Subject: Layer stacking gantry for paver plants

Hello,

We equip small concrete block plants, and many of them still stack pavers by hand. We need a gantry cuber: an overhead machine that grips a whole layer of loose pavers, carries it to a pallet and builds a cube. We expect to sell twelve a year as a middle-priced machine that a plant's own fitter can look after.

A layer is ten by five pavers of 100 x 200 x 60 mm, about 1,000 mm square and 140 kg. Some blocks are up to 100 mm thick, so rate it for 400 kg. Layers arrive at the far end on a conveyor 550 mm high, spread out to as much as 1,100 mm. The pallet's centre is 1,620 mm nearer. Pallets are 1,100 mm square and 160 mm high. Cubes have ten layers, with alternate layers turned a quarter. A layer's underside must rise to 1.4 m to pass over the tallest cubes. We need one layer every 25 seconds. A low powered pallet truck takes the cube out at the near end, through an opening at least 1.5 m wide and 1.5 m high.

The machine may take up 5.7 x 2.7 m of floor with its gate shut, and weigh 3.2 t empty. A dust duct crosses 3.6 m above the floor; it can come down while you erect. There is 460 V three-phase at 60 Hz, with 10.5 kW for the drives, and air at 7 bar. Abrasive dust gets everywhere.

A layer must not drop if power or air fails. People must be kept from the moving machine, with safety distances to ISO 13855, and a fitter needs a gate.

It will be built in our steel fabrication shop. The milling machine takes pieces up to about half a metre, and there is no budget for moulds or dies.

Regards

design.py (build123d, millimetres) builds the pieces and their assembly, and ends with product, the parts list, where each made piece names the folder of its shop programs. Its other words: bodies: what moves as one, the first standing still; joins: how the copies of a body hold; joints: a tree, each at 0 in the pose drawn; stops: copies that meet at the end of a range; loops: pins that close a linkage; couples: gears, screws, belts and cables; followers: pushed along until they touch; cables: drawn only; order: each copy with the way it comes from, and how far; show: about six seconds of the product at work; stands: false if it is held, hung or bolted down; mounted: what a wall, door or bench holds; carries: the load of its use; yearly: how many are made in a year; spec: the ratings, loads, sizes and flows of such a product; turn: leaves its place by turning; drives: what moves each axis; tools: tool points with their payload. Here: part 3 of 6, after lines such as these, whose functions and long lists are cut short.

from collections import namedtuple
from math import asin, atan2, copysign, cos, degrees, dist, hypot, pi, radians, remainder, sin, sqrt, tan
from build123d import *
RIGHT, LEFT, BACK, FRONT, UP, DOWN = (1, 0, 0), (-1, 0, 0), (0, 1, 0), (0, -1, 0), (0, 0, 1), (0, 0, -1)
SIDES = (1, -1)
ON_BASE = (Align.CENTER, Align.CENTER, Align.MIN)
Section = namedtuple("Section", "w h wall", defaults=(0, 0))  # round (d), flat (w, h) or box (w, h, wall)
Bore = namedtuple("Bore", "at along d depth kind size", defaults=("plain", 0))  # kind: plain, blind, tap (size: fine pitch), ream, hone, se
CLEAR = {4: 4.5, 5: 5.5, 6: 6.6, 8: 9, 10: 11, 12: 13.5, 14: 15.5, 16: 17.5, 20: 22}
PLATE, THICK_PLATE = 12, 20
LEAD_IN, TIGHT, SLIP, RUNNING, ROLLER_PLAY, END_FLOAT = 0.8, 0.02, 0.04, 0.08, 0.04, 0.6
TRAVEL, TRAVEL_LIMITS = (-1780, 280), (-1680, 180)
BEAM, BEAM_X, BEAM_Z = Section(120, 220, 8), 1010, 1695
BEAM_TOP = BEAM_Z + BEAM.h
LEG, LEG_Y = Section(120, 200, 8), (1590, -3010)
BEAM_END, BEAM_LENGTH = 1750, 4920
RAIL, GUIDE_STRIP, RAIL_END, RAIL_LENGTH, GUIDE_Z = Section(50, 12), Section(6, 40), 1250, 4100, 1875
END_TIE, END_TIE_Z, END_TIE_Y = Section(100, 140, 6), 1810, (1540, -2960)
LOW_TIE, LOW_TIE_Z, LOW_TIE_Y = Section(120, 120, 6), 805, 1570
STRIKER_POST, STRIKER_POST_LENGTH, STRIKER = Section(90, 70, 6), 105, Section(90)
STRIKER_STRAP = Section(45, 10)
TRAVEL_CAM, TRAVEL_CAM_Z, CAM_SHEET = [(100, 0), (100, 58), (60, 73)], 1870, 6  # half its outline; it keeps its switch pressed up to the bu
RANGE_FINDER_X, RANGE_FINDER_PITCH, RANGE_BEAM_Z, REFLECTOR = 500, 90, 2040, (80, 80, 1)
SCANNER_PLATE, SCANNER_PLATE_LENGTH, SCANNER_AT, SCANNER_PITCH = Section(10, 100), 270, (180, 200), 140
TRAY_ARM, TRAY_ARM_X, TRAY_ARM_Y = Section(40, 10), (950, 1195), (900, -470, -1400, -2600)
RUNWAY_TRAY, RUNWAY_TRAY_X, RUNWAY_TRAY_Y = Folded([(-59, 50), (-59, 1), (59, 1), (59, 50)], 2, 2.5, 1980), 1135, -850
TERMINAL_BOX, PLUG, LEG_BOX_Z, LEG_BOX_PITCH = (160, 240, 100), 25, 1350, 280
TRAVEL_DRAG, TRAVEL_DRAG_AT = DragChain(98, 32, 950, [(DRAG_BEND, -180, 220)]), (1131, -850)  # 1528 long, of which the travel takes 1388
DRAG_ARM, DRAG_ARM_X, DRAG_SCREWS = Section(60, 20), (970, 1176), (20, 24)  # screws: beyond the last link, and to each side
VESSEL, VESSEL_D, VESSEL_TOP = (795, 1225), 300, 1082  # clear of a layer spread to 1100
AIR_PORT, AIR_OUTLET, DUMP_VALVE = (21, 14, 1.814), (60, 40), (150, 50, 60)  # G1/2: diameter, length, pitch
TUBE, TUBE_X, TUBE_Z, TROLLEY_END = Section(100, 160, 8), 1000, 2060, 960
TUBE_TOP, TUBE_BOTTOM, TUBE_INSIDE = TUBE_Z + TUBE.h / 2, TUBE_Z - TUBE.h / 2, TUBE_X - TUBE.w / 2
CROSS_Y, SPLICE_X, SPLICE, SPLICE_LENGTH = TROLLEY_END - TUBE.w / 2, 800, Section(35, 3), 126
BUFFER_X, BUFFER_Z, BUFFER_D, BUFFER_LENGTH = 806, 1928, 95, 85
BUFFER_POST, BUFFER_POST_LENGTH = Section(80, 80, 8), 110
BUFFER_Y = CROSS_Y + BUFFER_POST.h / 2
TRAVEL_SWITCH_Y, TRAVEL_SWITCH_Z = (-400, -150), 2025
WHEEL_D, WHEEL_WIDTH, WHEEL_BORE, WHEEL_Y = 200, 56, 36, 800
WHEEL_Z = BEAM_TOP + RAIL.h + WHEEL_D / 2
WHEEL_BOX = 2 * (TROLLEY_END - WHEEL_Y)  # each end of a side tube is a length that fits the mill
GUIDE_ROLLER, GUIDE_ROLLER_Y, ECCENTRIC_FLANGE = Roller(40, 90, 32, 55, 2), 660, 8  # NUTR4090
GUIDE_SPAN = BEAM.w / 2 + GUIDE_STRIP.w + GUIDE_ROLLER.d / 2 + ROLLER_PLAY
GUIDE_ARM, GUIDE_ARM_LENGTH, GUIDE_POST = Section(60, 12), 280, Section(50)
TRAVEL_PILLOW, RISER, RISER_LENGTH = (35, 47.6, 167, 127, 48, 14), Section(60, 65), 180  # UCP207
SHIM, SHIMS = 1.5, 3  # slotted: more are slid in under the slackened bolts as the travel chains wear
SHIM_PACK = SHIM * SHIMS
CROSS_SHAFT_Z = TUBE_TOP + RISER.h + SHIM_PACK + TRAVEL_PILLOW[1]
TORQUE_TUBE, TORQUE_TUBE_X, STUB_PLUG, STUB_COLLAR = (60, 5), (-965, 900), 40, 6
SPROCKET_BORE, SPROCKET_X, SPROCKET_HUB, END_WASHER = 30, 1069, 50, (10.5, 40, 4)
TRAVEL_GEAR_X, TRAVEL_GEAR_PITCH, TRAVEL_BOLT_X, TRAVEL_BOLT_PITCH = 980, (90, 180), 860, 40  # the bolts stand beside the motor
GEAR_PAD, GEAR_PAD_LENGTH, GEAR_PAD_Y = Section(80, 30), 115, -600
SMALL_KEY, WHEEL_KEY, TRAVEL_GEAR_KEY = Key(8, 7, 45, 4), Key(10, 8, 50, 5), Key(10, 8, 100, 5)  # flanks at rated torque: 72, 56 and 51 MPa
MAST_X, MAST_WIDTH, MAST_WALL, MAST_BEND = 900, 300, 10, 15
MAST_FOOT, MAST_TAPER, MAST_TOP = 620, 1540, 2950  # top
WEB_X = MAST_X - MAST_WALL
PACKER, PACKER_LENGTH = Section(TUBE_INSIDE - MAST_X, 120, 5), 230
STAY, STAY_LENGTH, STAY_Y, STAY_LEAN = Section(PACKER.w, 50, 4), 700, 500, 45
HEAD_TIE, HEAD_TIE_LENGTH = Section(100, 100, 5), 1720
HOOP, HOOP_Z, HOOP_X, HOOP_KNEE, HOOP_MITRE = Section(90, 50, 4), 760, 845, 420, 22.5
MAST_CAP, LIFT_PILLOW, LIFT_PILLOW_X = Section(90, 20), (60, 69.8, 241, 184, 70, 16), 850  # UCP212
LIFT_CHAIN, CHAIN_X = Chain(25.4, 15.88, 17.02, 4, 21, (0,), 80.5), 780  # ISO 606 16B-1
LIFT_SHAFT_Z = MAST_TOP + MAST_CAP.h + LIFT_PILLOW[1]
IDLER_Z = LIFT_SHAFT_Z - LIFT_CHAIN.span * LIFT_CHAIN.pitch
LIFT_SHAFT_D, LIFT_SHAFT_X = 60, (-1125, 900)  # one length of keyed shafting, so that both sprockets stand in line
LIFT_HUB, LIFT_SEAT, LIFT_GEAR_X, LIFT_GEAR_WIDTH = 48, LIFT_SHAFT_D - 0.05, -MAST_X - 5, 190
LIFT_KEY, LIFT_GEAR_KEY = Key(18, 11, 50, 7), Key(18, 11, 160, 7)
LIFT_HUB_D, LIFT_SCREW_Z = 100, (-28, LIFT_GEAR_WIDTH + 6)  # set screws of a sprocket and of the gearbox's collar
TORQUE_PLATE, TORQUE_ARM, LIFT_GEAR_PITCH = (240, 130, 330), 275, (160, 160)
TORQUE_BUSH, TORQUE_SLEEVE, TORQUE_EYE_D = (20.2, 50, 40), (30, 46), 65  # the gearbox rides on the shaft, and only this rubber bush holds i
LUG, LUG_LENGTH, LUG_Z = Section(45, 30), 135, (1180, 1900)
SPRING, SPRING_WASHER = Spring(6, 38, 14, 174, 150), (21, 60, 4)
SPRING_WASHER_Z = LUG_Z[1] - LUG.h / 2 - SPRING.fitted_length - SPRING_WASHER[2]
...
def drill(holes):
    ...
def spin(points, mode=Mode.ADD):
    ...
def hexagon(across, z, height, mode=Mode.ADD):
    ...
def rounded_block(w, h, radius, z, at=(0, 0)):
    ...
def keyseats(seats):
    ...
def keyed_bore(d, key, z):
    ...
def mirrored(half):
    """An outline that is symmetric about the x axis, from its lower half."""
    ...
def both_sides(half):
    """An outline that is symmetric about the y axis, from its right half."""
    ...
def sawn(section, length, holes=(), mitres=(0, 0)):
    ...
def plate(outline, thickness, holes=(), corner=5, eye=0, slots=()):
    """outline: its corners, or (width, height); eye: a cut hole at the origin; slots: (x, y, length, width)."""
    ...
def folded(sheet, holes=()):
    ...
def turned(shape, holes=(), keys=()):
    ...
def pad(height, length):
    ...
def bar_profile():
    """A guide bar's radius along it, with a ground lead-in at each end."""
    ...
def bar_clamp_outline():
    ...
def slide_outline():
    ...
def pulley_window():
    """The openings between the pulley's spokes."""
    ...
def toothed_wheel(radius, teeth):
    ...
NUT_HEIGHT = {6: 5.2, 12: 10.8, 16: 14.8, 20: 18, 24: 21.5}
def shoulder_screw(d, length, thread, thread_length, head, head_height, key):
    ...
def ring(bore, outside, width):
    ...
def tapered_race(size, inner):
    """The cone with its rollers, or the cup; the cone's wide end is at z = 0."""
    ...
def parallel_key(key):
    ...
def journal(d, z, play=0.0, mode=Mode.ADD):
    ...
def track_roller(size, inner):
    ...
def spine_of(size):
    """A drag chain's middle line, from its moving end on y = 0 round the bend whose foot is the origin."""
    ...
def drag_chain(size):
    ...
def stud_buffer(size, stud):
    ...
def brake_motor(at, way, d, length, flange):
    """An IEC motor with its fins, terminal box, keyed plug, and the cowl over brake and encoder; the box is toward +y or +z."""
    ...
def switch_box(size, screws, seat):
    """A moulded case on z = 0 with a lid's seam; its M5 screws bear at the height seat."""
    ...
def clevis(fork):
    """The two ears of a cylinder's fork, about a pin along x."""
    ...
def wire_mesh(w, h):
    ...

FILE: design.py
def make_carriage_end_plate():
    return plate(END_PLATE, PLATE)


def make_upright():
    return sawn(UPRIGHT, UPRIGHT_Z[1] - UPRIGHT_Z[0], UPRIGHT_HOLES)


def make_roller_arm():
    return sawn(UPRIGHT, ROLLER_ARM_LENGTH, ROLLER_ARM_HOLES)


def make_yoke():
    return plate((END_PLATE[0], YOKE_HEIGHT), PLATE, slots=[YOKE_WINDOW])


def make_stop_arm():
    return plate(STOP_ARM, STOP_ARM_Z[1] - STOP_ARM_Z[0], corner=3)


def make_anchor_block():
    return sawn(ANCHOR_BLOCK, ANCHOR_BLOCK_LENGTH, ANCHOR_BLOCK_HOLES)


def make_chain_anchor():
    """An eye for the chain's connecting link, on a threaded shank whose nuts level the carriage."""
    width = LIFT_CHAIN.inside + 2 * LIFT_CHAIN.plate - TIGHT
    with BuildPart() as anchor:
        rod(width, 32, (0, 0, -10))
        rod(16, ANCHOR_LENGTH)
        rod(CHAIN_PIN + TIGHT, width, (-width / 2, 0, 0), RIGHT, Mode.SUBTRACT)
    return anchor.part


def make_carriage_roller():
    return track_roller(ROLLER, inner=False)


def make_roller_hub():
    return track_roller(ROLLER, inner=True)


def make_eccentric():
    return turned(ECCENTRIC, ECCENTRIC_HOLES)


def make_carriage_tray():
    return folded(CARRIAGE_TRAY, CARRIAGE_TRAY_HOLES)


def make_duct():
    return folded(DUCT, DUCT_HOLES)


def make_cable_chain():
    return drag_chain(CABLE_CHAIN)


def make_cable_clamp():
    with BuildPart() as clamp:
        Box(*CABLE_CLAMP, align=ON_BASE)
        drill([Bore((-CABLE_CLAMP[0] / 2, k * CABLE_LANE, CABLE_CHAIN.height / 2), RIGHT, d, CABLE_CLAMP[0]) for k, d in ((-1, 16.5), (0, 11.5), (1, 11.5))])
        drill([Bore((x, y, 0), UP, 6, 14) for x, y in grid(CABLE_CLAMP_PITCH)])
    return clamp.part


def make_button_screw():
    with BuildPart() as screw:
        spin([(0, -12), (3, -12), (3, 0), (5.25, 0), (5.25, 0.5), (4.5, 1.7), (2.6, 3.3), (0, 3.3)])
        hexagon(4, 1.2, 3, Mode.SUBTRACT)
    return screw.part


def make_junction_box():
    with BuildPart() as box:
        switch_box(JUNCTION, grid(JUNCTION_PITCH), 22)
        for x in (-26, 19):
            rod(20, 16, (x, JUNCTION[1] / 2, 24), BACK)
        for s in SIDES:
            rod(20, 12, (s * JUNCTION[0] / 2, 10, 24), (s, 0, 0))
    return box.part


def make_sensor_arm():
    return folded(SENSOR_ARM, SENSOR_ARM_HOLES)


def make_switch_cam():
    low, high = (z - SENSOR_ARM_AT[1] for z in CAM_FLAT)
    foot, ramp = CAM_REACH - CAM_RAMP[0], CAM_RAMP[1]
    return plate([(0, 0), (foot, 0), (foot, low - ramp), (CAM_REACH, low), (CAM_REACH, high), (foot, high + ramp), (0, high + ramp)], CAM_SHEET, corner=0)


def make_rod_block():
    return sawn(ROD_BLOCK, ROD_BLOCK_LENGTH, ROD_BLOCK_HOLES)


def make_sensor_rod():
    return sawn(SENSOR_ROD, SENSOR_ROD_Z[1] - SENSOR_ROD_Z[0])


def make_sensor_guard():
    with BuildPart() as guard:
        height = (0, GUARD_Z[1] - GUARD_Z[0])
        block((-GUARD.w / 2, GUARD.w / 2), (0, GUARD.h), height)
        block((GUARD.wall - GUARD.w / 2, GUARD.w / 2 - GUARD.wall), (GUARD.wall, GUARD.h), height, Mode.SUBTRACT)
        drill(SENSOR_GUARD_HOLES)
    return guard.part


def make_guard_end():
    return plate((GUARD.w, GUARD.h), GUARD.wall, corner=1)


def make_light_sensor():
    with BuildPart() as sensor:
        switch_box((26, 48, 26), SMALL_BOX_SCREWS, 25)
        rod(14, 28)
    return sensor.part


def make_sensor_box():
    with BuildPart() as box:
        switch_box((34, 48, 25), SMALL_BOX_SCREWS, 25)
    return box.part


# Turning unit

def make_spindle_housing():
    return turned(SPINDLE_HOUSING, SPINDLE_HOUSING_HOLES)


def make_spindle_bearing_cup():
    return tapered_race(SPINDLE_BEARING, inner=False)


def make_spindle_bearing_cone():
    return tapered_race(SPINDLE_BEARING, inner=True)


def make_lip_seal():
    return ring(*SEAL)


def make_lower_lip_seal():
    return ring(*LOWER_SEAL)


def make_spindle():
    return turned(SPINDLE, SPINDLE_HOLES, keys=SPINDLE_KEYS)


def make_seal_sleeve():
    return turned(SEAL_SLEEVE)


def make_locknut():
    bore, outside, height = LOCKNUT
    with BuildPart() as nut:
        rod(outside, height)
        rod(bore, height, mode=Mode.SUBTRACT)
        with PolarLocations(outside / 2, 4):
            Box(7, 8, 2 * height, mode=Mode.SUBTRACT)
    return nut.part


def make_pulley_key():
    return parallel_key(PULLEY_KEY)


def make_pulley():
    windows, teeth = pulley_window(), toothed_wheel(PULLEY_R, PULLEY_TEETH)
    with BuildPart() as pulley:
        extrude(teeth, PULLEY_RIM[1], dir=UP)
        rod(2 * (PULLEY_R + PULLEY_FLANGE[0]), PULLEY_FLANGE[1])
        rod(2 * PULLEY_RIM[0], PULLEY_RIM[1], (0, 0, SPOKE[1]), mode=Mode.SUBTRACT)
        rod(*PULLEY_HUB)
        extrude(windows, SPOKE[1], mode=Mode.SUBTRACT)
        keyed_bore(PULLEY_BORE, PULLEY_KEY, (0, PULLEY_HUB[1]))
        drill(PULLEY_HOLES)
    return pulley.part


def make_union_rotor():
    """Its slip rings hang in the spindle, and its pipe ends at the neck's ports."""
    with BuildPart() as rotor:
        rod(*UNION_FLANGE)
        journal(30, (UNION_FLANGE[1], 34))
        rod(36, 100, along=DOWN)
        rod(28, UNION_Z - NECK_PORT_Z + 12, along=DOWN)
        drill(downward(UNION_SCREWS, UNION_FLANGE[1], CLEAR[6], UNION_FLANGE[1]))
    return rotor.part


def make_union_stator():
    with BuildPart() as stator:
        rod(UNION_D, 33, (0, 0, 5))
        block((-UNION_D / 2, UNION_D / 2), (0, UNION_PORT[1]), (9, 38))
        block((-12, 12), (0, UNION_LUG[0] + 10), (9, UNION_LUG[1]))
        journal(30, (UNION_FLANGE[1], 34), SLIP, Mode.SUBTRACT)
        drill(downward([(0, UNION_LUG[0])], UNION_LUG[1], 6, 9))
    return stator.part


def make_union_stay():
    return folded(UNION_STAY, UNION_STAY_HOLES)


def make_dog():
    return sawn(DOG, DOG_R[1] - DOG_R[0], DOG_HOLES)


def make_flag():
    with BuildPart() as flag:
        rounded_block(FLAG[0], FLAG[1], 3, (0, FLAG[2]), (FLAG[0] / 2 - 9, 0))
        Hole(CLEAR[6] / 2)
    return flag.part

def make_turn_stop():
    return sawn(TURN_STOP, 2 * TURN_STOP_END.Y, TURN_STOP_HOLES, mitres=(-TURN_STOP_MITRE, TURN_STOP_MITRE))


def make_bumper():
    return stud_buffer(BUMPER, (8, 12))


def make_proximity_arm():
    return folded(PROXIMITY_ARM, PROXIMITY_ARM_HOLES)


def make_proximity_switch():
    with BuildPart() as switch:
        rod(18, 50, (0, 0, -22))
        hexagon(24, 0, 4)
        rod(12, 39)
    return switch.part


def make_gear_post():
    return sawn(GEAR_POST, GEAR_PLATE_Z - CARRIAGE_TOP, GEAR_POST_HOLES)


def make_turn_gear_plate():
    return plate(mirrored([(GEAR_PLATE_X - TURN_GEAR_X - s * GEAR_PLATE[0] / 2, -GEAR_PLATE[1] / 2) for s in SIDES]), PLATE, TURN_GEAR_PLATE_HOLES, eye=44, slots=BELT_SLOTS)


def make_turn_gearmotor():
    worm = (-63, 52)
    with BuildPart() as case:
        with BuildSketch(Plane.XZ):
            Polygon((-114, 0), (72, 0), (72, 102), (-96, 102), (-114, 45), align=None)
        extrude(amount=65, both=True)
        fillet(case.edges().filter_by(Axis.Y), 5)
        block((28, 62), (-70, 70), (6, 98))
        rod(64, 178, (worm[0], -73, worm[1]), BACK)
        for x, z in circle_of(4, 50, 45):  # the bearing cover's screws
            rod(9, 4, (worm[0] + x, -73, worm[1] + z), FRONT)
        brake_motor((worm[0], 105, worm[1]), BACK, 156, 300, 160)
        drill([Bore((worm[0], -73, worm[1]), BACK, 36, 5)] + [Bore((45, -70, z), BACK, 9, 12) for z in (18, 86)])
        journal(35, (0, 90), SLIP, Mode.SUBTRACT)
        drill([Bore((x, y, 0), UP, 10, 24) for x, y in grid(TURN_GEAR_PITCH)])
    return case.part


def make_turn_output():
    case = GEAR_PLATE_Z + PLATE - PINION_Z
    with BuildPart() as shaft:
        journal(35, (case, case + 90))
        rod(35, case - PINION_WIDTH, (0, 0, PINION_WIDTH))
        rod(PINION_BORE - TIGHT, PINION_HUB[1], (0, 0, PINION_END + 0.5))
        keyseats(TURN_OUTPUT_KEYS)
        rod(10, 24, (0, 0, PINION_END), mode=Mode.SUBTRACT)
    return shaft.part


def make_small_pulley():
    teeth = toothed_wheel(PINION_R, PINION_TEETH)
    with BuildPart() as pulley:
        extrude(teeth, PINION_WIDTH, dir=UP)
        for z in (0, PINION_WIDTH - 1):
            rod(2 * (PINION_R + PULLEY_FLANGE[0]), 1, (0, 0, z))
        rod(*PINION_HUB, (0, 0, PINION_END))
        keyed_bore(PINION_BORE, SMALL_KEY, (PINION_END, PINION_WIDTH))
    return pulley.part


def on_belt(pitches, wrap):
    """The place on the belt's inner face, with x outward, so many pitches either way from the large pulley's +x."""
    s, pitches = copysign(1, pitches), abs(pitches)
    leaves, meets = wrap / 360 * PULLEY_TEETH, BELT_TEETH / 2 - (180 - wrap) / 360 * PINION_TEETH
    if pitches < leaves:
        return Rot(0, 0, s * 360 * pitches / PULLEY_TEETH) * Pos(PULLEY_R, 0)
    if pitches > meets:
        return Pos(TURN_GEAR_X, 0) * Rot(0, 0, s * (wrap + 360 * (pitches - meets) / PINION_TEETH)) * Pos(PINION_R, 0)
    return Rot(0, 0, s * wrap) * Pos(PULLEY_R, -s * TURN_GEAR_X * sin(radians(wrap)) * (pitches - leaves) / (meets - leaves))


def make_belt():
    wrap = 90 + degrees(asin((PULLEY_R - PINION_R) / -TURN_GEAR_X))
    width, height = BELT_TOOTH
    teeth = [on_belt(remainder(PULLEY_CLOCK / 360 * PULLEY_TEETH + k, BELT_TEETH), wrap) * Pos(-height, 0) for k in range(BELT_TEETH)]
    with BuildPart() as belt:
        with BuildSketch():
            for back, mode in ((BELT_BACK, Mode.ADD), (0, Mode.SUBTRACT)):
                with BuildLine():
                    large = CenterArc((0, 0), PULLEY_R + back, -wrap, 2 * wrap)
                    small = CenterArc((TURN_GEAR_X, 0), PINION_R + back, wrap, 360 - 2 * wrap)
                    Line(large @ 1, small @ 0)
                    Line(small @ 1, large @ 0)
                make_face(mode=mode)
            with Locations(*teeth):
                SlotOverall(height + BELT_BACK - 0.2, width, align=(Align.MIN, Align.CENTER))
        extrude(amount=BELT_WIDTH, dir=UP)
    return belt.part


def make_set_screw():
    with BuildPart() as screw:
        spin([(0, 0), (4, 0), (4, -9.4), (3.4, -10), (0, -10)])
        hexagon(4, -4, 4, Mode.SUBTRACT)
    return screw.part


# Clamp

def make_neck():
    return turned(NECK, NECK_HOLES)


def make_deck():
    return plate((2 * STOP_FROM, DECK_WIDTH), THICK_PLATE, DECK_HOLES)


def make_cross_bar():
    return sawn(CROSS_BAR, 2 * STOP_FROM)


def make_web():
    half = [(WEB_ARCH[0], WEB_ARCH[1]), (WEB_ARCH[0], WEB_FOOT), (WEB_HALF, WEB_FOOT), (WEB_HALF, WEB_KNEE), (DECK_WIDTH / 2 + CROSS_BAR.w + 10, DECK_TOP + 8)]
    return plate([(y, z - LOWER_Z) for y, z in both_sides(half)], THICK_PLATE, WEB_HOLES, corner=12)


def make_stringer():
    return sawn(STRINGER, STRINGER_LENGTH, STRINGER_HOLES)


def make_guide_bar():
    with BuildPart() as bar:
        spin([(0, 0), *bar_profile(), (0, BAR_LENGTH)])
        drill(GUIDE_BAR_HOLES)
    return bar.part


def make_bar_clamp():
    with BuildPart() as clamp:
        with BuildSketch():
            Polygon(*bar_clamp_outline(), align=None)
            Circle(BAR_D / 2, mode=Mode.SUBTRACT)
        extrude(amount=BAR_CLAMP_LENGTH)
        chamfer(clamp.edges().filter_by(GeomType.CIRCLE), LEAD_IN)
        block((0, BAR_CLAMP[0]), (-SLIT / 2, SLIT / 2), (0, BAR_CLAMP_LENGTH), Mode.SUBTRACT)
        for s in SIDES:
            seat = (s * BAR_CLAMP_PITCH / 2, BAR_CLAMP_SEAT, BAR_CLAMP_LENGTH / 2)
            drill([Bore(seat, BACK, 14, BAR_CLAMP[1]), Bore(seat, FRONT, CLEAR[8], BAR_CLAMP[1])])
    return clamp.part


def make_stop_collar():
    return turned(STOP_COLLAR, STOP_COLLAR_HOLES)


def make_collar_screw():
    with BuildPart() as screw:
        rod(8, COLLAR_SCREW_LENGTH - DOG_POINT[1], along=DOWN)
        rod(DOG_POINT[0], COLLAR_SCREW_LENGTH, along=DOWN)
        chamfer(screw.edges().sort_by(Axis.Z)[0], 0.4)
        hexagon(4, -4, 4, Mode.SUBTRACT)
    return screw.part


def make_slide_block():
    with BuildPart() as housing:
        with BuildSketch():
            Polygon(*slide_outline(), align=None)
            Circle(BUSH_D / 2, mode=Mode.SUBTRACT)
        extrude(amount=SLIDE_LENGTH)
        chamfer(housing.edges().filter_by(GeomType.CIRCLE), LEAD_IN)
        for s in SIDES:
            seat = (s * SLIDE_PITCH / 2, 0, SLIDE_LENGTH / 2)
            drill([Bore(seat, BACK, 14, BAR_RISE), Bore(seat, FRONT, CLEAR[8], BAR_RISE)])
        drill(SLIDE_BLOCK_HOLES)
    return housing.part


def make_slide_bush():
    return turned(SLIDE_BUSH, SLIDE_BUSH_HOLES)


def make_wiper():
    lip, rim = (BAR_D - RUNNING) / 2, BUSH_D / 2
    with BuildPart() as wiper:
        spin([(lip + 1, 0), (rim, 0), (rim, WIPER), (rim - 1.5, WIPER), (rim - 2, WIPER - 2), (lip + 1, WIPER), (lip, WIPER), (lip, WIPER - 1)])
    return wiper.part


def make_grease_nipple():
    with BuildPart() as nipple:
        hexagon(7, 0, 3)
        spin([(0, -5.5), (3, -5.5), (3, 3), (2.2, 5), (3.2, 7.5), (2, 9.5), (0, 9.5)])
    return nipple.part


def make_side_jaw_plate():
    half = [(NOTCH[0], -NOTCH[1]), (SIDE_PLATE[0], -NOTCH[1]), (SIDE_PLATE[0], -SIDE_PLATE_HALF), (SIDE_PLATE[1], -SIDE_PLATE_HALF)]
    return plate(mirrored(half), SIDE_PLATE_T, SIDE_JAW_PLATE_HOLES)


def make_side_jaw_arm():
    height = LOWER_Z - BAR_RISE - SIDE_PLATE_T - PAD_Z - PAD.h
    return plate([(-ARM_TIP / 2, 0), (ARM_TIP / 2, 0), (ARM_TOP / 2, height), (-ARM_TOP / 2, height)], THICK_PLATE, corner=0)


def make_pad_angle():
    with BuildPart() as angle:
        block((0, PAD_ANGLE.w), (0, PAD_ANGLE.wall), (0, SIDE_PAD_LENGTH))
        block((0, PAD_ANGLE.wall), (0, PAD_ANGLE.h), (0, SIDE_PAD_LENGTH))
        drill(PAD_ANGLE_HOLES)
    return angle.part


def make_side_carrier():
    return sawn(CARRIER, SIDE_PAD_LENGTH, SIDE_CARRIER_HOLES)


def make_side_pad():
    return pad(PAD.h, SIDE_PAD_LENGTH)


def make_end_jaw_plate():
    inner, outer = STRIP
    half = [(NOTCH[0], -inner), (SIDE_PLATE[0], -inner), (SIDE_PLATE[0], -outer), (FRAME_FRONT, -outer), (FRAME_FRONT, -BRIDGE_HALF), (BRIDGE_FRONT, -BRIDGE_HALF)]
    return plate(mirrored(half), PLATE, END_JAW_PLATE_HOLES)


def make_end_jaw_upright():
    foot, rib = FRAME_BAR_Z - FRAME_BAR.h / 2 - (UPPER_Z - BAR_RISE - PLATE), 25
    front, shin = UPRIGHT_SHIN
    outline = [(front, foot), (front, foot + shin), (FRAME_FRONT, -FRAME_TUBE.h), (FRAME_FRONT, 0), (SIDE_PLATE[0] + 10, 0), (SIDE_PLATE[0] + 10, -rib), (STOP_TO + 10, -rib),
               (FRAME_FRONT - 80, -80), (CARRIER_BACK, foot + PAD.h + 4), (CARRIER_BACK, foot)]
    return plate(outline, THICK_PLATE, corner=0)


def make_frame_tube():
    return sawn(FRAME_TUBE, 2 * FRAME_INSIDE)


def make_frame_bar():
    return sawn(FRAME_BAR, 2 * FRAME_INSIDE, FRAME_BAR_HOLES)


def make_front_toe_bar():
    return sawn(TOE, TOE_LENGTHS[0])


def make_rear_toe_bar():
    return sawn(TOE, TOE_LENGTHS[1])


def make_end_carrier():
    foot, (wide, narrow) = PAD_Z - FRAME_BAR_Z, (length / 2 for length in END_CARRIER_STEPS)
    half = [(END_PAD_LENGTH / 2, foot), (END_PAD_LENGTH / 2, foot + END_PAD_HEIGHT), (wide, foot + END_PAD_HEIGHT), (wide, 0), (narrow, 0), (narrow, FRAME_BAR.h / 2)]
    return plate(both_sides(half), CARRIER.w, END_CARRIER_HOLES, corner=2)


def make_end_pad():
    return pad(END_PAD_HEIGHT, END_PAD_LENGTH)


def make_cylinder_lug():
    return sawn(ROD_CLEVIS.lug, CYLINDER_LUG_LENGTH, CYLINDER_LUG_HOLES)


def make_barrel_lug():
    return sawn(REAR_CLEVIS.lug, CYLINDER_LUG_LENGTH, BARREL_LUG_HOLES)


def make_cylinder_barrel():
    length, cap = 160 + CYLINDER_STROKE, 45
    with BuildPart() as barrel:
        clevis(REAR_CLEVIS)
        for z in ((REAR_CLEVIS.reach, 50 + cap), (50 + length - cap, 50 + length)):
            rounded_block(CYLINDER, CYLINDER, 12, z)
        rounded_block(CYLINDER - 3, CYLINDER - 3, 24, (50, 50 + length))
        with PolarLocations(CYLINDER / 2, 4):
            with Locations((0, -18, 50 + length / 2), (0, 18, 50 + length / 2)):
                Box(10, 7, length - 2 * cap, mode=Mode.SUBTRACT)
        block((-CYLINDER / 2 - 12, 5 - CYLINDER / 2), (11, 25), (100, 356))  # position transmitter, in a sensor slot
        rod(60, 40, (0, 0, 50 + length))
        for side, z in ((BACK, 50 + cap / 2), (RIGHT, 50 + length - cap / 2)):  # a banjo on each cap's G1/2 port
            rod(26, CYLINDER / 2 + 20, (0, 0, z), side)
            rod(16, 24, Vector(side) * (CYLINDER / 2 + 10) + Vector(0, 0, z), DOWN)
        rod(CYLINDER_ROD + RUNNING, length, (0, 0, 50 + cap), mode=Mode.SUBTRACT)
    return barrel.part


def make_piston_rod():
    with BuildPart() as piston:
        clevis(ROD_CLEVIS)
        rounded_block(ROD_CLEVIS.width, ROD_CLEVIS.eye, 2, (ROD_CLEVIS.reach, 72))
        rod(48, 38, (0, 0, 72))
        hexagon(41, 110, 13)
        rod(CYLINDER_ROD, CYLINDER_STROKE + 170, (0, 0, 100))
    return piston.part


def make_clevis_pin():
    return shoulder_screw(ROD_CLEVIS.pin, ROD_CLEVIS.width, 24, 29, 44, 8, 12)


def make_barrel_pin():
    return shoulder_screw(REAR_CLEVIS.pin, REAR_CLEVIS.width, 20, 27, 36, 16, 12)


def make_saddle_tube():
    return sawn(SADDLE_TUBE, SADDLE_LENGTH, SADDLE_TUBE_HOLES)


def make_saddle_plate():
    return plate((SADDLE_WIDTH, 2 * LOWER_SPREAD + SADDLE_TUBE.w), PLATE, eye=NECK_PILOT)


def make_lever_pin():
    return turned(LEVER_STUD, LEVER_PIN_HOLES)


def make_lever_bush():
    return turned(LEVER_SLEEVE)


def make_lever_cap():
    return sawn(Section(LEVER_CAP[0]), LEVER_CAP[1], LEVER_CAP_HOLES)


def make_lever():
    tip = LEVER_R + LINK_WIDTH / 2 + 4
    half = [(-tip, -LINK_WIDTH / 2 - 2), (0, -LEVER_WIDTH / 2), (tip, -LINK_WIDTH / 2 - 2)]
    return plate(mirrored(half), PLATE, LEVER_HOLES, corner=20)


def make_lever_boss():
    return sawn(BOSS, BOSS_LENGTH, LEVER_BOSS_HOLES)


def make_side_lever_boss():
    return sawn(BOSS, SIDE_BOSS_LENGTH, SIDE_LEVER_BOSS_HOLES)


def make_link_post():
    return sawn(LINK_POST, LINK_POST_LENGTH, LINK_POST_HOLES)


def make_post_rib():
    return plate(POST_RIB, PLATE, corner=0)


def make_link():
    with BuildPart() as link:
        with BuildSketch():
            with Locations((LINK_LENGTH / 2, 0)):
                SlotCenterToCenter(LINK_LENGTH, LINK_WIDTH)
        extrude(amount=PLATE)
        drill(LINK_HOLES)
    return link.part


def make_pivot_bush():
    return turned(PIVOT_SLEEVE)


def make_pivot_screw():
    return shoulder_screw(PIVOT_D, PLATE + PIVOT_GAP, 12, 18, 24, 11, 8)


def make_valve():
    w, length, height = VALVE
    with BuildPart() as valve:
        rounded_block(w, length, 6, (0, height))
        with GridLocations(18, length, 3, 2):
            Box(5, 6, 2 * height, mode=Mode.SUBTRACT)
        seats = [(0, s * VALVE_PITCH / 2) for s in SIDES]
        drill(downward(seats, height, CLEAR[5], height) + downward(seats, height, 10, height - 22))
    return valve.part


def make_pressure_switch():
    with BuildPart() as switch:
        switch_box((56, 88, 42), SMALL_BOX_SCREWS, 22)
    return switch.part


# Fences

def make_post_plate():
    return plate(POST_PLATE[:2], POST_PLATE[2], POST_PLATE_HOLES)


def make_hinge_post():
    return sawn(POST, BEAM_Z - 2 * POST_PLATE[2])


def make_latch_post():
    return sawn(LATCH_POST, BEAM_Z - 2 * POST_PLATE[2], LATCH_POST_HOLES)


def make_right_post():
    return sawn(POST, FENCE_Z[1] - FENCE_RAIL.h - POST_PLATE[2])


def make_fence_leg():
    return sawn(POST, FENCE_Z[0] - POST_PLATE[2])


def make_left_rail():
    return sawn(FENCE_RAIL, FENCE_END - POST_Y[-1] - POST.h / 2)


def make_near_rail():
    return sawn(FENCE_RAIL, NEAR_FENCE[1] - NEAR_FENCE[0])


def make_right_low_rail():
    return sawn(FENCE_RAIL, FENCE_END - POST_Y[1] - POST.h / 2)


def make_right_top_rail():
    return sawn(FENCE_RAIL, LEG_Y[0] - LEG_Y[1] - LEG.h)


def make_stile():
    return sawn(POST, STILE_LENGTH)


def make_right_mesh():
    return wire_mesh(STILE_Y - POST_Y[1] - POST.h + 2 * MESH_LAP, MESH_HEIGHT)


def make_left_mesh():
    return wire_mesh(STILE_Y - POST_Y[-1] - POST.h + 2 * MESH_LAP, MESH_HEIGHT)


def make_far_mesh():
    return wire_mesh(FAR_STILE_Y - STILE_Y - POST.h + 2 * MESH_LAP, MESH_HEIGHT)


def make_near_mesh():
    return wire_mesh(NEAR_FENCE[1] - NEAR_FENCE[0] - 2 * STILE_INSET - POST.h + 2 * MESH_LAP, MESH_HEIGHT)


def make_gate_mesh():
    return wire_mesh(*(b - a - 2 * POST.h + 2 * MESH_LAP for a, b in (GATE_Y, GATE_Z)))


def make_gate_stile():
    return sawn(POST, GATE_Z[1] - GATE_Z[0] - 2 * POST.h)


def make_gate_rail():
    return sawn(POST, GATE_Y[1] - GATE_Y[0])


def make_hinge_strap():
    return sawn(STRAP, HINGE_AT[1] - HINGE_SOCKET.outside[0][0] / 2 - GATE_Y[1])


def make_hinge_pintle():
    return turned(HINGE_PINTLE)


def make_hinge_socket():
    return turned(HINGE_SOCKET)


def make_gate_magnet():
    with BuildPart() as pot:
        rod(*MAGNET)
        rod(4, 8, along=DOWN)
    return pot.part


def make_gate_switch():
    with BuildPart() as switch:
        switch_box(GATE_LOCK, SMALL_BOX_SCREWS, 25)
        with Locations((0, TONGUE_Z - GATE_SWITCH_Z, GATE_LOCK[2])):
            Box(TONGUE.w + 4, TONGUE.h + 2, 56, mode=Mode.SUBTRACT)
    return switch.part


def make_gate_tongue():
    """Its foot lies on the gate's top rail; the lock's bolt drops into its eye."""
    with BuildPart() as tongue:
        block((-TONGUE.w / 2, TONGUE.w / 2), (-TONGUE.h / 2, TONGUE.h / 2), (-32, 0))
        block((-TONGUE.w / 2, TONGUE.w / 2), (-54, TONGUE.h / 2), (0, TONGUE.h))
        block((-4, 4), (-TONGUE.h, TONGUE.h), (-27, -19), Mode.SUBTRACT)
    return tongue.part


def make_gate_sign():
    return plate(GATE_SIGN[:2], SIGN_SHEET)


def make_fence_sign():
    return plate(FENCE_SIGN[:2], SIGN_SHEET)


# The work

def make_pallet():
    (w, length, height), board = PALLET, (130, 25)
    with BuildPart() as pallet:
        with GridLocations((w - 90) / 2, 0, 3, 1):
            Box(90, length, height - board[1], align=ON_BASE)
        with Locations((0, 0, height - board[1])):
            with GridLocations(0, (length - board[0]) / 6, 1, 7):
                Box(w, *board, align=ON_BASE)
    return pallet.part


def make_paver_layer():
    with BuildPart() as paver:
        Box(PAVER[0] - 1, PAVER[1] - 1, PAVER[2], align=ON_BASE)
        chamfer(paver.edges().group_by(Axis.Z)[-1] + paver.edges().filter_by(Axis.Z), 3)
    with BuildPart() as layer:
        with GridLocations(*PAVER[:2], *PAVERS):
            add(paver.part)
        Box(PAVER[0] * PAVERS[0] - 20, PAVER[1] * PAVERS[1] - 20, PAVER[2] - 10, align=ON_BASE)
    return layer.part


# Where the copies stand

def at(x, y, z, way=UP, across=None):
    """A place whose z points along way. Lying down, its y points up unless across names its x."""
    across = across or (RIGHT if way in (UP, DOWN) else Vector(UP).cross(Vector(way)))
    return Plane((x, y, z), across, way).location


def on(places, *offsets):
    return [place * offset for place in places for offset in offsets]


def screws_in(places, holes, proud=0.0):
    """A screw in each hole of each copy, its head standing proud of the hole's mouth by what it clamps."""
    return on(places, *[at(*(Vector(h.at) - Vector(h.along) * proud), tuple(-v for v in h.along)) for h in holes])


def key_in(places, seat):
    return on(places, at(seat.shaft / 2 - seat.key.sunk, 0, seat.z, RIGHT, UP))


def set_screw_on(places, shaft, z):
    return on(places, at(0, shaft / 2 + 10, z, BACK))


def outward(x, y, z):
    """Right, then left, each with its z pointing away from the middle and its x backward."""
    return [at(s * x, y, z, (s, 0, 0), BACK) for s in SIDES]


def copies(name, piece):
    return [place * piece for place in AT[name]]


HALF_TURNS = [Rot(0, 0, 0), Rot(0, 0, 180)]
ENDS = [Pos(0, y, 0) * turn for y, turn in zip(END_TIE_Y, HALF_TURNS)]
STRIKERS = on(ENDS, *[at(s * BUFFER_X, -STRIKER_POST.h / 2, BUFFER_Z, FRONT) for s in SIDES])
STRIKER_STRAPS = on(STRIKERS[:2], at(0, -STRIKER.w / 2, FAR_STRIKER_LENGTH + STRIKER_STRAP.h / 2, BACK, RIGHT))
LEGS = [Pos(s * BEAM_X, y, 0) * turn for y in LEG_Y for s, turn in zip(SIDES, HALF_TURNS)]
LEG_BOXES = on(LEGS[:1] + LEGS[2:], at(LEG.w / 2, 0, LEG_BOX_Z, RIGHT))
SCANNERS = on(LEGS[::3], at(LEG.w / 2 + SCANNER_PLATE.w, *SCANNER_AT, RIGHT))
RANGE_FINDER = [at(RANGE_FINDER_X, END_TIE_Y[0], END_TIE_Z + END_TIE.h / 2)]
TROLLEY_BOX_Y = SIDE_TUBE_Y - sum(h.at[2] for h in SIDE_TUBE_HOLES[:2]) / 2
TROLLEY_BOX = at(TUBE_X + TUBE.w / 2, TROLLEY_BOX_Y, TUBE_Z, RIGHT, UP)
BUFFERS = on(HALF_TURNS, *[at(s * BUFFER_X, BUFFER_Y, BUFFER_Z, BACK) for s in SIDES])
DRAG_ARM_AT = [at(DRAG_ARM_X[0], TRAVEL_DRAG_AT[1] + TRAVEL_DRAG.first + DRAG_SCREWS[0], TUBE_BOTTOM - DRAG_ARM.h / 2, RIGHT)]
TRAVEL_DRAG_FOOT = at(*TRAVEL_DRAG_AT, TUBE_BOTTOM - DRAG_ARM.h, LEFT, BACK)
CABLE_CHAIN_FOOT = at(*CABLE_CHAIN_AT, CARRIAGE_TRAY_Z + CARRIAGE_TRAY.t, FRONT)
TRAVEL_BRACKET = [at(TRAVEL_DRAG_AT[0], TRAVEL_DRAG_AT[1] + TRAVEL_DRAG.bends[0][2], BEAM_Z + RUNWAY_TRAY.t, RIGHT)]
SHELF = [Pos(CABLE_CHAIN_FOOT * spine_of(CABLE_CHAIN) @ 1) * Pos(0, 0, -CABLE_CHAIN.height / 2)]
CHAIN_BRACKETS = on(SHELF, at(0, 0, 0, FRONT)) + TRAVEL_BRACKET
CABLE_CLAMPS = [at(CABLE_CLAMP_X, CABLE_CHAIN_AT[1], CARRIAGE_TRAY_Z + CARRIAGE_TRAY.t)] + on(SHELF, Pos(HEAD_CLAMP_AT))
WHEELS = outward(TUBE_X, -WHEEL_Y, WHEEL_Z) + outward(TUBE_X, WHEEL_Y, WHEEL_Z)
CARTRIDGES = on(WHEELS, at(0, 0, TUBE.w / 2), at(0, 0, -TUBE.w / 2, DOWN))
GUIDE_ROLLERS = [at(-BEAM_X + a * GUIDE_SPAN, -b * GUIDE_ROLLER_Y, GUIDE_Z + GUIDE_ROLLER.width / 2, DOWN) for b in SIDES for a in SIDES]
GEAR_STUB_AT, PILLOW_STUB_AT = ([at(x, -WHEEL_Y, CROSS_SHAFT_Z, way, BACK)] for x, way in ((TORQUE_TUBE_X[1], RIGHT), (TORQUE_TUBE_X[0], LEFT)))

TRAVEL_GEAR = [at(TRAVEL_GEAR_X, -WHEEL_Y, CROSS_SHAFT_Z, RIGHT)]
TRAVEL_GEAR_PLATE = [at(TRAVEL_GEAR_X, -WHEEL_Y, TUBE_TOP + SHIM_PACK)]
TRAVEL_BEARING = [at(-TUBE_X, -WHEEL_Y, CROSS_SHAFT_Z, LEFT)]
AXLES = on(WHEELS, HALF_TURNS[1])
TRAVEL_SPROCKETS = outward(SPROCKET_X + SPROCKET_HUB / 2, -WHEEL_Y, CROSS_SHAFT_Z) + on(AXLES[:2], Pos(0, 0, AXLE_SEAT + SPROCKET_HUB / 2))
MASTS = on(HALF_TURNS, Pos(MAST_X, 0, MAST_FOOT))
LIFT_SHAFT = [at(LIFT_SHAFT_X[0], 0, LIFT_SHAFT_Z, RIGHT, FRONT)]
LIFT_SPROCKETS = on(outward(CHAIN_X, 0, LIFT_SHAFT_Z), HALF_TURNS[1])
LIFT_BEARINGS = on(HALF_TURNS, at(LIFT_PILLOW_X, 0, LIFT_SHAFT_Z, LEFT))
LIFT_GEAR = [at(LIFT_GEAR_X, 0, LIFT_SHAFT_Z, LEFT)]
LIFT_OUTPUT = on(LIFT_GEAR, Pos(0, 0, PLATE))
TORQUE_PIVOT = [at(-MAST_X - TORQUE_SLEEVE[1] / 2, 0, LIFT_SHAFT_Z - TORQUE_ARM, LEFT)]
FORKS = on(HALF_TURNS, Pos(CHAIN_X, 0, IDLER_Z))
IDLERS = outward(CHAIN_X, 0, IDLER_Z)
SPRING_SEATS = on(HALF_TURNS, Pos(CHAIN_X, 0, SPRING_WASHER_Z))
LIFT_STOPS = on(HALF_TURNS, *[at(LIFT_STOP_X, LIFT_STOP_Y, z, way) for z, way in zip(LIFT_STOP_Z, (UP, DOWN))])
PIN_HOLDERS = on(HALF_TURNS, Pos(MAST_X + PIN_SLEEVE.w / 2, *PIN_HOLDER_AT))
ANCHORS = [at(s * CHAIN_X, ANCHOR_Y, ANCHOR_Z, way) for s in SIDES for way in (UP, DOWN)]
SWITCHES = [at(SWITCH_RAIL_X, -MAST_WIDTH / 2 - SWITCH_RAIL.h, z, FRONT) for z in SWITCH_Z] + [at(TUBE_X + TUBE.w / 2, y, TRAVEL_SWITCH_Z, RIGHT, UP) for y in TRAVEL_SWITCH_Y]
ROLLERS = [at(s * (UPRIGHT_X + UPRIGHT.w), b * UPRIGHT_Y, z, (s, 0, 0)) for s in SIDES for b in SIDES for z in ROLLER_Z] + on(
    HALF_TURNS, *[at(SIDE_ROLLER_X, UPRIGHT_Y - UPRIGHT.h / 2, z, FRONT) for z in SIDE_ROLLER_Z])
TREAD = ROLLER.width / 2
TRACKS = [at(s * (UPRIGHT_X + UPRIGHT.w + TREAD), b * ((MAST_WIDTH - TRACK.h) / 2 - MAST_WALL), TRACK_Z[0]) for s in SIDES for b in SIDES] + on(
    HALF_TURNS, at(WEB_X - TRACK.h / 2, UPRIGHT_Y - UPRIGHT.h / 2 - TREAD, TRACK_Z[0], UP, BACK))
SENSOR_HEAD, GUARD_X = [Pos(SENSOR_ROD_AT) * Rot(0, 0, GUARD_TURN)], (ROD_BLOCK.w + GUARD.w) / 2
SENSOR_BLOCKS = [at(*SENSOR_ROD_AT, SENSOR_ARM_AT[1] + (SENSOR_ARM.length - ROD_BLOCK_LENGTH) / 2)] + on(SENSOR_HEAD, *[Pos(0, 0, z) for z in GUARD_BLOCK_Z])
EYES = on(SENSOR_HEAD, *[at(GUARD_X, GUARD.h / 2 - GUARD.wall, z, FRONT) for z in EYE_Z])
SENSOR_BOX = [at(SENSOR_ARM_AT[0] + SENSOR_BOX_X, CARRIAGE_FRONT + SENSOR_ARM_FRONT, SENSOR_ARM_AT[1] + SENSOR_ARM.length / 2, FRONT)]
CLAMP_BOX = [at(-STOP_FROM - THICK_PLATE, *CLAMP_BOX_AT, LEFT)]
GATE_SWITCH = [at(LATCH_FACE, LATCH_POST_Y, GATE_SWITCH_Z, LEFT)]
SMALL_BOX_SCREWS = [(0, s * SMALL_BOX_PITCH / 2) for s in SIDES]
PULLEY = [Rot(0, 0, PULLEY_CLOCK) * Pos(0, 0, PULLEY_Z)]
UNION_ROTOR, UNION_STAY_AT = on(PULLEY, Pos(0, 0, PULLEY_HUB[1])), [at(-UNION_STAY.length / 2, 0, UNION_STAY_Z, RIGHT)]
TURN_STOP_AT = [Rot(0, 0, TURN_STOP_ANGLE) * at(TURN_STOP_END.X, -TURN_STOP_END.Y, CARRIAGE_TOP + TURN_STOP.w / 2, BACK, UP)]
FLAGS = [Rot(0, 0, a) * Pos(FLAG_R, 0, PULLEY_Z + PULLEY_RIM[1]) for a in FLAG_ANGLES]
PINION = [Pos(TURN_GEAR_X, 0, PINION_Z) * Rot(0, 0, PULLEY_CLOCK * PULLEY_TEETH / PINION_TEETH)]
SHAFT_ENDS = on(TRAVEL_SPROCKETS, Pos(0, 0, SPROCKET_HUB / 2)) + on(PINION, at(0, 0, PINION_END, DOWN))
TURN_GEAR_PLATE = [at(TURN_GEAR_X, 0, GEAR_PLATE_Z)]
SIDE_JAWS, END_JAWS = HALF_TURNS, [Rot(0, 0, -90), Rot(0, 0, 90)]  # right, left; front, rear
JAW_AXES = on(SIDE_JAWS, Pos(0, 0, LOWER_Z)) + on(END_JAWS, Pos(0, 0, UPPER_Z))
SPREADS = (LOWER_SPREAD, LOWER_SPREAD, UPPER_SPREAD, UPPER_SPREAD)
SLIDES = [jaw * at(x, s * spread, 0, RIGHT) for jaw, spread in zip(JAW_AXES, SPREADS) for x in SLIDE_AT for s in SIDES]
SADDLE_CLAMPS = [at(a * BAR_CLAMP_AT, b * LOWER_SPREAD, LOWER_Z, (a, 0, 0)) for b in SIDES for a in SIDES]
HANGERS = [at(a * UPPER_SPREAD, b * y, UPPER_Z, (0, b, 0)) * HALF_TURNS[1] for a in SIDES for b in SIDES for y in (BAR_CLAMP_AT, STOP_FROM)]
COLLARS = [at(a * (STOP_FROM + THICK_PLATE), b * LOWER_SPREAD, LOWER_Z, (a, 0, 0), (0, b, 0)) for b in SIDES for a in SIDES]
LEVER_ANGLE = degrees(atan2(LEVER_TIP[1], LEVER_TIP[0]))
LINK_ANGLE = degrees(asin((LINK_PIN[1] - LEVER_TIP[1]) / LINK_LENGTH))
LEVERS = [Rot(0, 0, LEVER_ANGLE) * at(0, 0, SADDLE_TOP + PIVOT_GAP), Rot(0, 0, LEVER_ANGLE - 90) * at(0, 0, DECK_TOP - THICK_PLATE - PIVOT_GAP, DOWN)]
LEVER_ENDS = on(LEVERS, *[Pos(s * LEVER_R, 0, PLATE) for s in SIDES])
LINKS = [jaw * Pos(*LEVER_TIP, top - PLATE) * Rot(0, 0, LINK_ANGLE)
         for jaws, top in ((SIDE_JAWS, LOWER_Z - BAR_RISE - SIDE_PLATE_T - PIVOT_GAP), (END_JAWS, UPPER_LINK_TOP)) for jaw in jaws]
PIVOTS = on(LINKS[:2], at(0, 0, 0), at(LINK_LENGTH, 0, PLATE, DOWN)) + on(LINKS[2:], at(0, 0, PLATE, DOWN), at(LINK_LENGTH, 0, 0))
PAD_ANGLES = on(SIDE_JAWS, at(CARRIER_BACK, -SIDE_PAD_LENGTH / 2, PAD_Z + PAD.h, BACK, RIGHT))
FRAME_BARS = on(END_JAWS, at(CARRIER_BACK + FRAME_BAR.w / 2, FRAME_INSIDE, FRAME_BAR_Z, FRONT))
VALVES = [at(s * UPPER_SPREAD, VALVE_Y, DECK_TOP - CROSS_BAR.h) for s in SIDES]
RAIL_Z = (FENCE_Z[0] + FENCE_RAIL.h / 2, FENCE_Z[1] - FENCE_RAIL.h / 2)
MESH_X, MESH_Z, MESH_HEIGHT = FENCE_X + POST.w / 2, sum(FENCE_Z) / 2, STILE_LENGTH + 2 * MESH_LAP
FAR_STILE_Y = FENCE_END - STILE_INSET

AT = {
    # Runway
    "Foot plate": LEGS,
    "Leg": on(LEGS, Pos(0, 0, THICK_PLATE)),
    "Leg cap": on(LEGS, Pos(0, 0, BEAM_Z - 2 * THICK_PLATE)),
    "Beam pad": on(LEGS, Pos(0, 0, BEAM_Z - THICK_PLATE)),
    "Beam bolt": screws_in(on(LEGS, Pos(0, 0, BEAM_Z - 2 * THICK_PLATE)), LEG_CAP_HOLES),
    "Beam": [at(s * BEAM_X, BEAM_END, BEAM_Z + BEAM.h / 2, FRONT) for s in SIDES],
    "Rail": [at(s * TUBE_X, RAIL_END, BEAM_TOP + RAIL.h / 2, FRONT) for s in SIDES],
    "Guide strip": [at(-BEAM_X + s * (BEAM.w + GUIDE_STRIP.w) / 2, RAIL_END, GUIDE_Z, FRONT) for s in SIDES],
    "End tie": on(ENDS, at(BEAM.w / 2 - BEAM_X, 0, END_TIE_Z, RIGHT)),
    "Low tie": [at(LEG.w / 2 - BEAM_X, LOW_TIE_Y, LOW_TIE_Z, RIGHT)],
    "Striker post": on(ENDS, *[Pos(s * BUFFER_X, 0, END_TIE_Z + END_TIE.h / 2) for s in SIDES]),
    "Far striker": STRIKERS[:2],
    "Striker strap": STRIKER_STRAPS,
    "Striker screw": screws_in(STRIKER_STRAPS, STRIKER_STRAP_HOLES),
    "Near striker": STRIKERS[2:],
    "Tray arm": [at(TRAY_ARM_X[0], y, BEAM_Z - TRAY_ARM.h / 2, RIGHT) for y in TRAY_ARM_Y],
    "Runway tray": [at(RUNWAY_TRAY_X, RUNWAY_TRAY_Y, BEAM_Z, way) for way in (BACK, FRONT)],
    "Tray bracket": TRAVEL_BRACKET,
    "Travel cam": [at(BEAM_X + BEAM.w / 2, y + limit - s * TRAVEL_CAM[-1][0], TRAVEL_CAM_Z, RIGHT) for s, y, limit in zip(SIDES, TRAVEL_SWITCH_Y, TRAVEL_LIMITS)],
    "Range finder": RANGE_FINDER,
    "Scanner plate": on(LEGS[::3], at((LEG.w + SCANNER_PLATE.w) / 2, 0, SCANNER_AT[1], BACK)),
    "Safety scanner": SCANNERS,
    "Terminal box": [LEG_BOXES[0], TROLLEY_BOX],
    "Stop button": LEG_BOXES[1:],
    "Box bolt": on([TROLLEY_BOX] + LEG_BOXES, *[Pos(0, s * LEG_BOX_PITCH / 2, 4) for s in SIDES]) + on(SCANNERS, *[Pos(s * SCANNER_PITCH / 2, 0, 4) for s in SIDES])
    + on(RANGE_FINDER, *[Pos(s * RANGE_FINDER_PITCH / 2, 0, 4) for s in SIDES]),
    "Air receiver": [at(*VESSEL, 0)],
    "Air regulator": [at(*VESSEL, VESSEL_TOP + 10)],
    "Dump valve": [Pos(*VESSEL, VESSEL_TOP + 10) * at(AIR_OUTLET[0], 0, AIR_OUTLET[1], RIGHT)],
    # Trolley
    "Wheel box": [at(a * TUBE_X, WHEEL_BOX / 2 - b * WHEEL_Y, TUBE_Z, FRONT) for b in SIDES for a in SIDES],
    "Side tube": [at(s * TUBE_X, SIDE_TUBE_Y, TUBE_Z, FRONT) for s in SIDES],
    "Front tube": [at(-SPLICE_X, -CROSS_Y, TUBE_Z, RIGHT)],
    "Drive end tube": [at(SPLICE_X, -CROSS_Y, TUBE_Z, RIGHT)],
    "Plain end tube": [at(-SPLICE_X, -CROSS_Y, TUBE_Z, LEFT)],
    "Splice strap": [at(s * SPLICE_X, -TROLLEY_END - SPLICE.h / 2, TUBE_Z - SPLICE_LENGTH / 2) for s in SIDES],
    "Rear tube": [at(-TUBE_INSIDE, CROSS_Y, TUBE_Z, RIGHT)],
    "Buffer post": on(HALF_TURNS, *[Pos(s * BUFFER_X, CROSS_Y, TUBE_BOTTOM - BUFFER_POST_LENGTH) for s in SIDES]),
    "Buffer": BUFFERS,
    "Buffer nut": on(BUFFERS, at(0, 0, -BUFFER_POST.wall, DOWN)),
    "Wheel": AXLES,
    "Drive axle": AXLES[:2],
    "Idle axle": AXLES[2:],
    "Axle spacer": on(AXLES, at(0, 0, -WHEEL_WIDTH / 2, DOWN)) + on(AXLES[:2], at(0, 0, AXLE_SEAT, DOWN)),
    "Cartridge": CARTRIDGES,
    "Wheel bearing outer": on(CARTRIDGES, Pos(0, 0, -TUBE.wall)),
    "Wheel bearing inner": on(CARTRIDGES, Pos(0, 0, -TUBE.wall)),
    "Cartridge screw": screws_in(CARTRIDGES, CARTRIDGE_HOLES),
    "Wheel key": key_in(AXLES, IDLE_AXLE_KEYS[0]),
    "Guide arm": [at(-BEAM_X - GUIDE_ARM_LENGTH / 2, -s * GUIDE_ROLLER_Y, TUBE_BOTTOM - GUIDE_ARM.h / 2, RIGHT) for s in SIDES],
    "Guide post": on(GUIDE_ROLLERS, at(0, GUIDE_ROLLER.throw, 0, DOWN)),
    "Guide roller": GUIDE_ROLLERS,
    "Guide roller hub": GUIDE_ROLLERS,
    "Guide eccentric": GUIDE_ROLLERS,
    "Guide roller bolt": screws_in(GUIDE_ROLLERS, GUIDE_ECCENTRIC_HOLES[:1]),
    "Drag arm": DRAG_ARM_AT,
    "Travel drag chain": [TRAVEL_DRAG_FOOT],
    "Reflector": [at(RANGE_FINDER_X, TROLLEY_END, RANGE_BEAM_Z, BACK)],
    # Travel drive
    "Riser": [at(-TUBE_X, RISER_LENGTH / 2 - WHEEL_Y, TUBE_TOP + RISER.h / 2, FRONT)],
    "Gear pad": [at(TUBE_INSIDE, GEAR_PAD_Y, TUBE_TOP - GEAR_PAD.h / 2, LEFT)],
    "Pillow shim": [at(-TUBE_X, -WHEEL_Y, TUBE_TOP + RISER.h + k * SHIM) for k in range(SHIMS)],
    "Gear shim": [at(TRAVEL_GEAR_X, -WHEEL_Y, TUBE_TOP + k * SHIM) for k in range(SHIMS)],
    "Torque tube": [at(TORQUE_TUBE_X[0], -WHEEL_Y, CROSS_SHAFT_Z, RIGHT)],
    "Gear stub": GEAR_STUB_AT,
    "Pillow stub": PILLOW_STUB_AT,
    "Travel pillow block": TRAVEL_BEARING,
    "Travel pillow insert": TRAVEL_BEARING,
    "Travel pillow bolt": [at(-TUBE_X, s * TRAVEL_PILLOW[3] / 2 - WHEEL_Y, TUBE_TOP + RISER.h + SHIM_PACK + 1.5 * TRAVEL_PILLOW[5]) for s in SIDES],
    "Travel gearmotor": TRAVEL_GEAR,
    "Travel output": TRAVEL_GEAR,
    "Travel gear key": key_in(GEAR_STUB_AT, GEAR_STUB_KEYS[0]),
    "Travel gear plate": TRAVEL_GEAR_PLATE,
    "Travel plate bolt": screws_in(TRAVEL_GEAR_PLATE, TRAVEL_GEAR_PLATE_HOLES[4:]),
    "Gearbox screw": screws_in(TRAVEL_GEAR_PLATE, TRAVEL_GEAR_PLATE_HOLES[:4]) + screws_in(TURN_GEAR_PLATE, TURN_GEAR_PLATE_HOLES[:4]),
    "Travel sprocket": TRAVEL_SPROCKETS,
    "Travel chain": [at(s * (SPROCKET_X + SPROCKET_HUB / 2), -WHEEL_Y, CROSS_SHAFT_Z, RIGHT) for s in SIDES],
    "Small key": key_in(GEAR_STUB_AT, GEAR_STUB_KEYS[1]) + key_in(PILLOW_STUB_AT, PILLOW_STUB_KEYS[0]) + key_in(AXLES[:2], DRIVE_AXLE_KEYS[1]) + key_in(PINION, TURN_OUTPUT_KEYS[0]),
    "End washer": SHAFT_ENDS,
    "End bolt": on(SHAFT_ENDS, Pos(0, 0, END_WASHER[2])),
    # Masts and lift
    "Mast": MASTS,
    "Mast track": TRACKS,
    "Mast packer": [at(s * (MAST_X + PACKER.w / 2), PACKER_LENGTH / 2, TUBE_Z, FRONT) for s in SIDES],
    "Mast stay": [Pos(s * (MAST_X + STAY.w / 2), STAY_Y, TUBE_Z - 25) * Rot(STAY_LEAN, 0, 0) for s in SIDES],
    "Mast cap": on(HALF_TURNS, at(MAST_CAP_X, MAST_WIDTH / 2, MAST_TOP + MAST_CAP.h / 2, FRONT)),
    "Head tie": [at(-HEAD_TIE_LENGTH / 2, (MAST_WIDTH + HEAD_TIE.w) / 2, MAST_TOP - HEAD_TIE.h / 2, RIGHT)],
    "Clamp tab": on(SHELF, Pos(0, 0, -CLAMP_TAB_SHEET)),
    "Mast bracket": CHAIN_BRACKETS[:1],
    "Pin sleeve": on(HALF_TURNS, at(MAST_X, LIFT_STOP_Y, LOCK_PIN_Z, RIGHT)) + PIN_HOLDERS,
    "Lock pin": on(PIN_HOLDERS, Pos(0, 0, PIN_SLEEVE_LENGTH)),
    "Hoop stub": [at(s * HOOP_X, MAST_WIDTH / 2, HOOP_Z, BACK, (0, 0, s)) for s in SIDES],
    "Hoop corner": [at(s * HOOP_X, HOOP_KNEE, HOOP_Z, (-s, 1, 0), (0, 0, s)) for s in SIDES],
    "Hoop back": [at(HOOP_KNEE, HOOP_X, HOOP_Z, LEFT, UP)],
    "Rod lug": on(HALF_TURNS, *[at(WEB_X, 0, z, LEFT) for z in LUG_Z]),
    "Lift shaft": LIFT_SHAFT,
    "Lift key": [place for seat in LIFT_SHAFT_KEYS[:2] for place in key_in(LIFT_SHAFT, seat)],
    "Lift gear key": key_in(LIFT_SHAFT, LIFT_SHAFT_KEYS[2]),
    "Key screw": [place * at(LIFT_SHAFT_D / 2 - LIFT_KEY.sunk + LIFT_KEY.h + 10, 0, z, RIGHT) for hubs, z in zip((LIFT_SPROCKETS, LIFT_OUTPUT), LIFT_SCREW_Z) for place in hubs],
    "Lift sprocket": LIFT_SPROCKETS,
    "Lift pillow block": LIFT_BEARINGS,
    "Lift pillow insert": LIFT_BEARINGS,
    "Lift pillow bolt": [at(x, y, MAST_TOP + MAST_CAP.h + 1.5 * LIFT_PILLOW[5]) for x, y in grid((2 * LIFT_PILLOW_X, LIFT_PILLOW[3]))],
    "Lift gearmotor": LIFT_OUTPUT,
    "Lift output": LIFT_OUTPUT,
    "Torque plate": LIFT_GEAR,
    "Torque eye": TORQUE_PIVOT,
    "Torque bush": TORQUE_PIVOT,
    "Lift gear screw": screws_in(LIFT_GEAR, TORQUE_PLATE_HOLES),
    "Torque bolt": on(TORQUE_PIVOT, Pos(0, 0, TORQUE_SLEEVE[1] / 2)),
    "Lift chain": [at(s * CHAIN_X, 0, LIFT_SHAFT_Z, LEFT) for s in SIDES],
    "Idler fork": FORKS,
    "Tension rod": on(FORKS, Pos(0, 0, FORK_THROAT)),
    "Idler spring": on(SPRING_SEATS, Pos(0, 0, SPRING_WASHER[2])),
    "Seat washer": SPRING_SEATS,
    "Nut": on(FORKS, Pos(0, 0, FORK_Z[1])) + [place for z in (0, -NUT_HEIGHT[20]) for place in on(SPRING_SEATS, at(0, 0, z, DOWN))] + on(FORKS, Pos(0, 0, LUG_Z[1] + LUG.h / 2 - IDLER_Z))
    + on(TORQUE_PIVOT, at(0, 0, -TORQUE_SLEEVE[1] / 2 - MAST_WALL, DOWN)) + on(JAW_AXES[1::2], at(CLEVIS_X, REAR_CLEVIS.width / 2, 0, BACK)),
    "Idler sprocket": IDLERS,
    "Idler hub": IDLERS,
    "Idler screw": screws_in(FORKS, IDLER_FORK_HOLES[:1]),
    "Lift stop": LIFT_STOPS,
    "Lift stop screw": screws_in(LIFT_STOPS, LIFT_STOP_HOLES[:2], MAST_WALL),
    "Lift buffer": screws_in(LIFT_STOPS, LIFT_STOP_HOLES[2:]),
    "Slack bracket": [at(SLACK_SWITCH_X - SLACK_BRACKET.w / 2, 0, LUG_Z[1] - LUG.h / 2, DOWN)],
    "Switch rail": [at(SWITCH_RAIL_X, -(MAST_WIDTH + SWITCH_RAIL.h) / 2, SWITCH_RAIL_Z[0])],
    "Limit switch": SWITCHES,
    "Switch plunger": SWITCHES,
    "Switch screw": on(SWITCHES, *[Pos(0, s * SWITCH_PITCH / 2, 24) for s in SIDES]),
    # Carriage
    "Carriage beam": [at(-CARRIAGE_SEAM, 0, CARRIAGE_Z, RIGHT)],
    "Left beam end": [at(-CARRIAGE_END, 0, CARRIAGE_Z, RIGHT)],
    "Right beam end": [at(CARRIAGE_SEAM, 0, CARRIAGE_Z, RIGHT)],
    "Carriage end plate": outward(CARRIAGE_END, 0, CARRIAGE_Z),
    "Upright": [at(x, y, UPRIGHT_Z[0]) for x, y in grid((2 * UPRIGHT_X + UPRIGHT.w, 2 * UPRIGHT_Y))],
    "Roller arm": on(HALF_TURNS, *[at(UPRIGHT_X + UPRIGHT.w, UPRIGHT_Y, z, RIGHT, UP) for z in SIDE_ROLLER_Z]),
    "Yoke": outward(CARRIAGE_END, 0, ANCHOR_Z),
    "Stop arm": on(HALF_TURNS, Pos(UPRIGHT_X + UPRIGHT.w, -UPRIGHT_Y, STOP_ARM_Z[0])),
    "Anchor block": [place for s in SIDES for place in outward(UPRIGHT_X, ANCHOR_BLOCK_Y, ANCHOR_Z + s * ANCHOR_BLOCK_PITCH / 2)],
    "Chain anchor": on(ANCHORS, at(0, 0, ANCHOR_PINS / 2, DOWN)),
    "Anchor nut": on(ANCHORS, *[at(0, 0, (ANCHOR_BLOCK_PITCH + s * ANCHOR_BLOCK.h) / 2, (0, 0, s)) for s in SIDES]),
    "Carriage roller": ROLLERS,
    "Roller hub": ROLLERS,
    "Eccentric": ROLLERS,
    "Roller bolt": screws_in(ROLLERS, ECCENTRIC_HOLES[:1]),
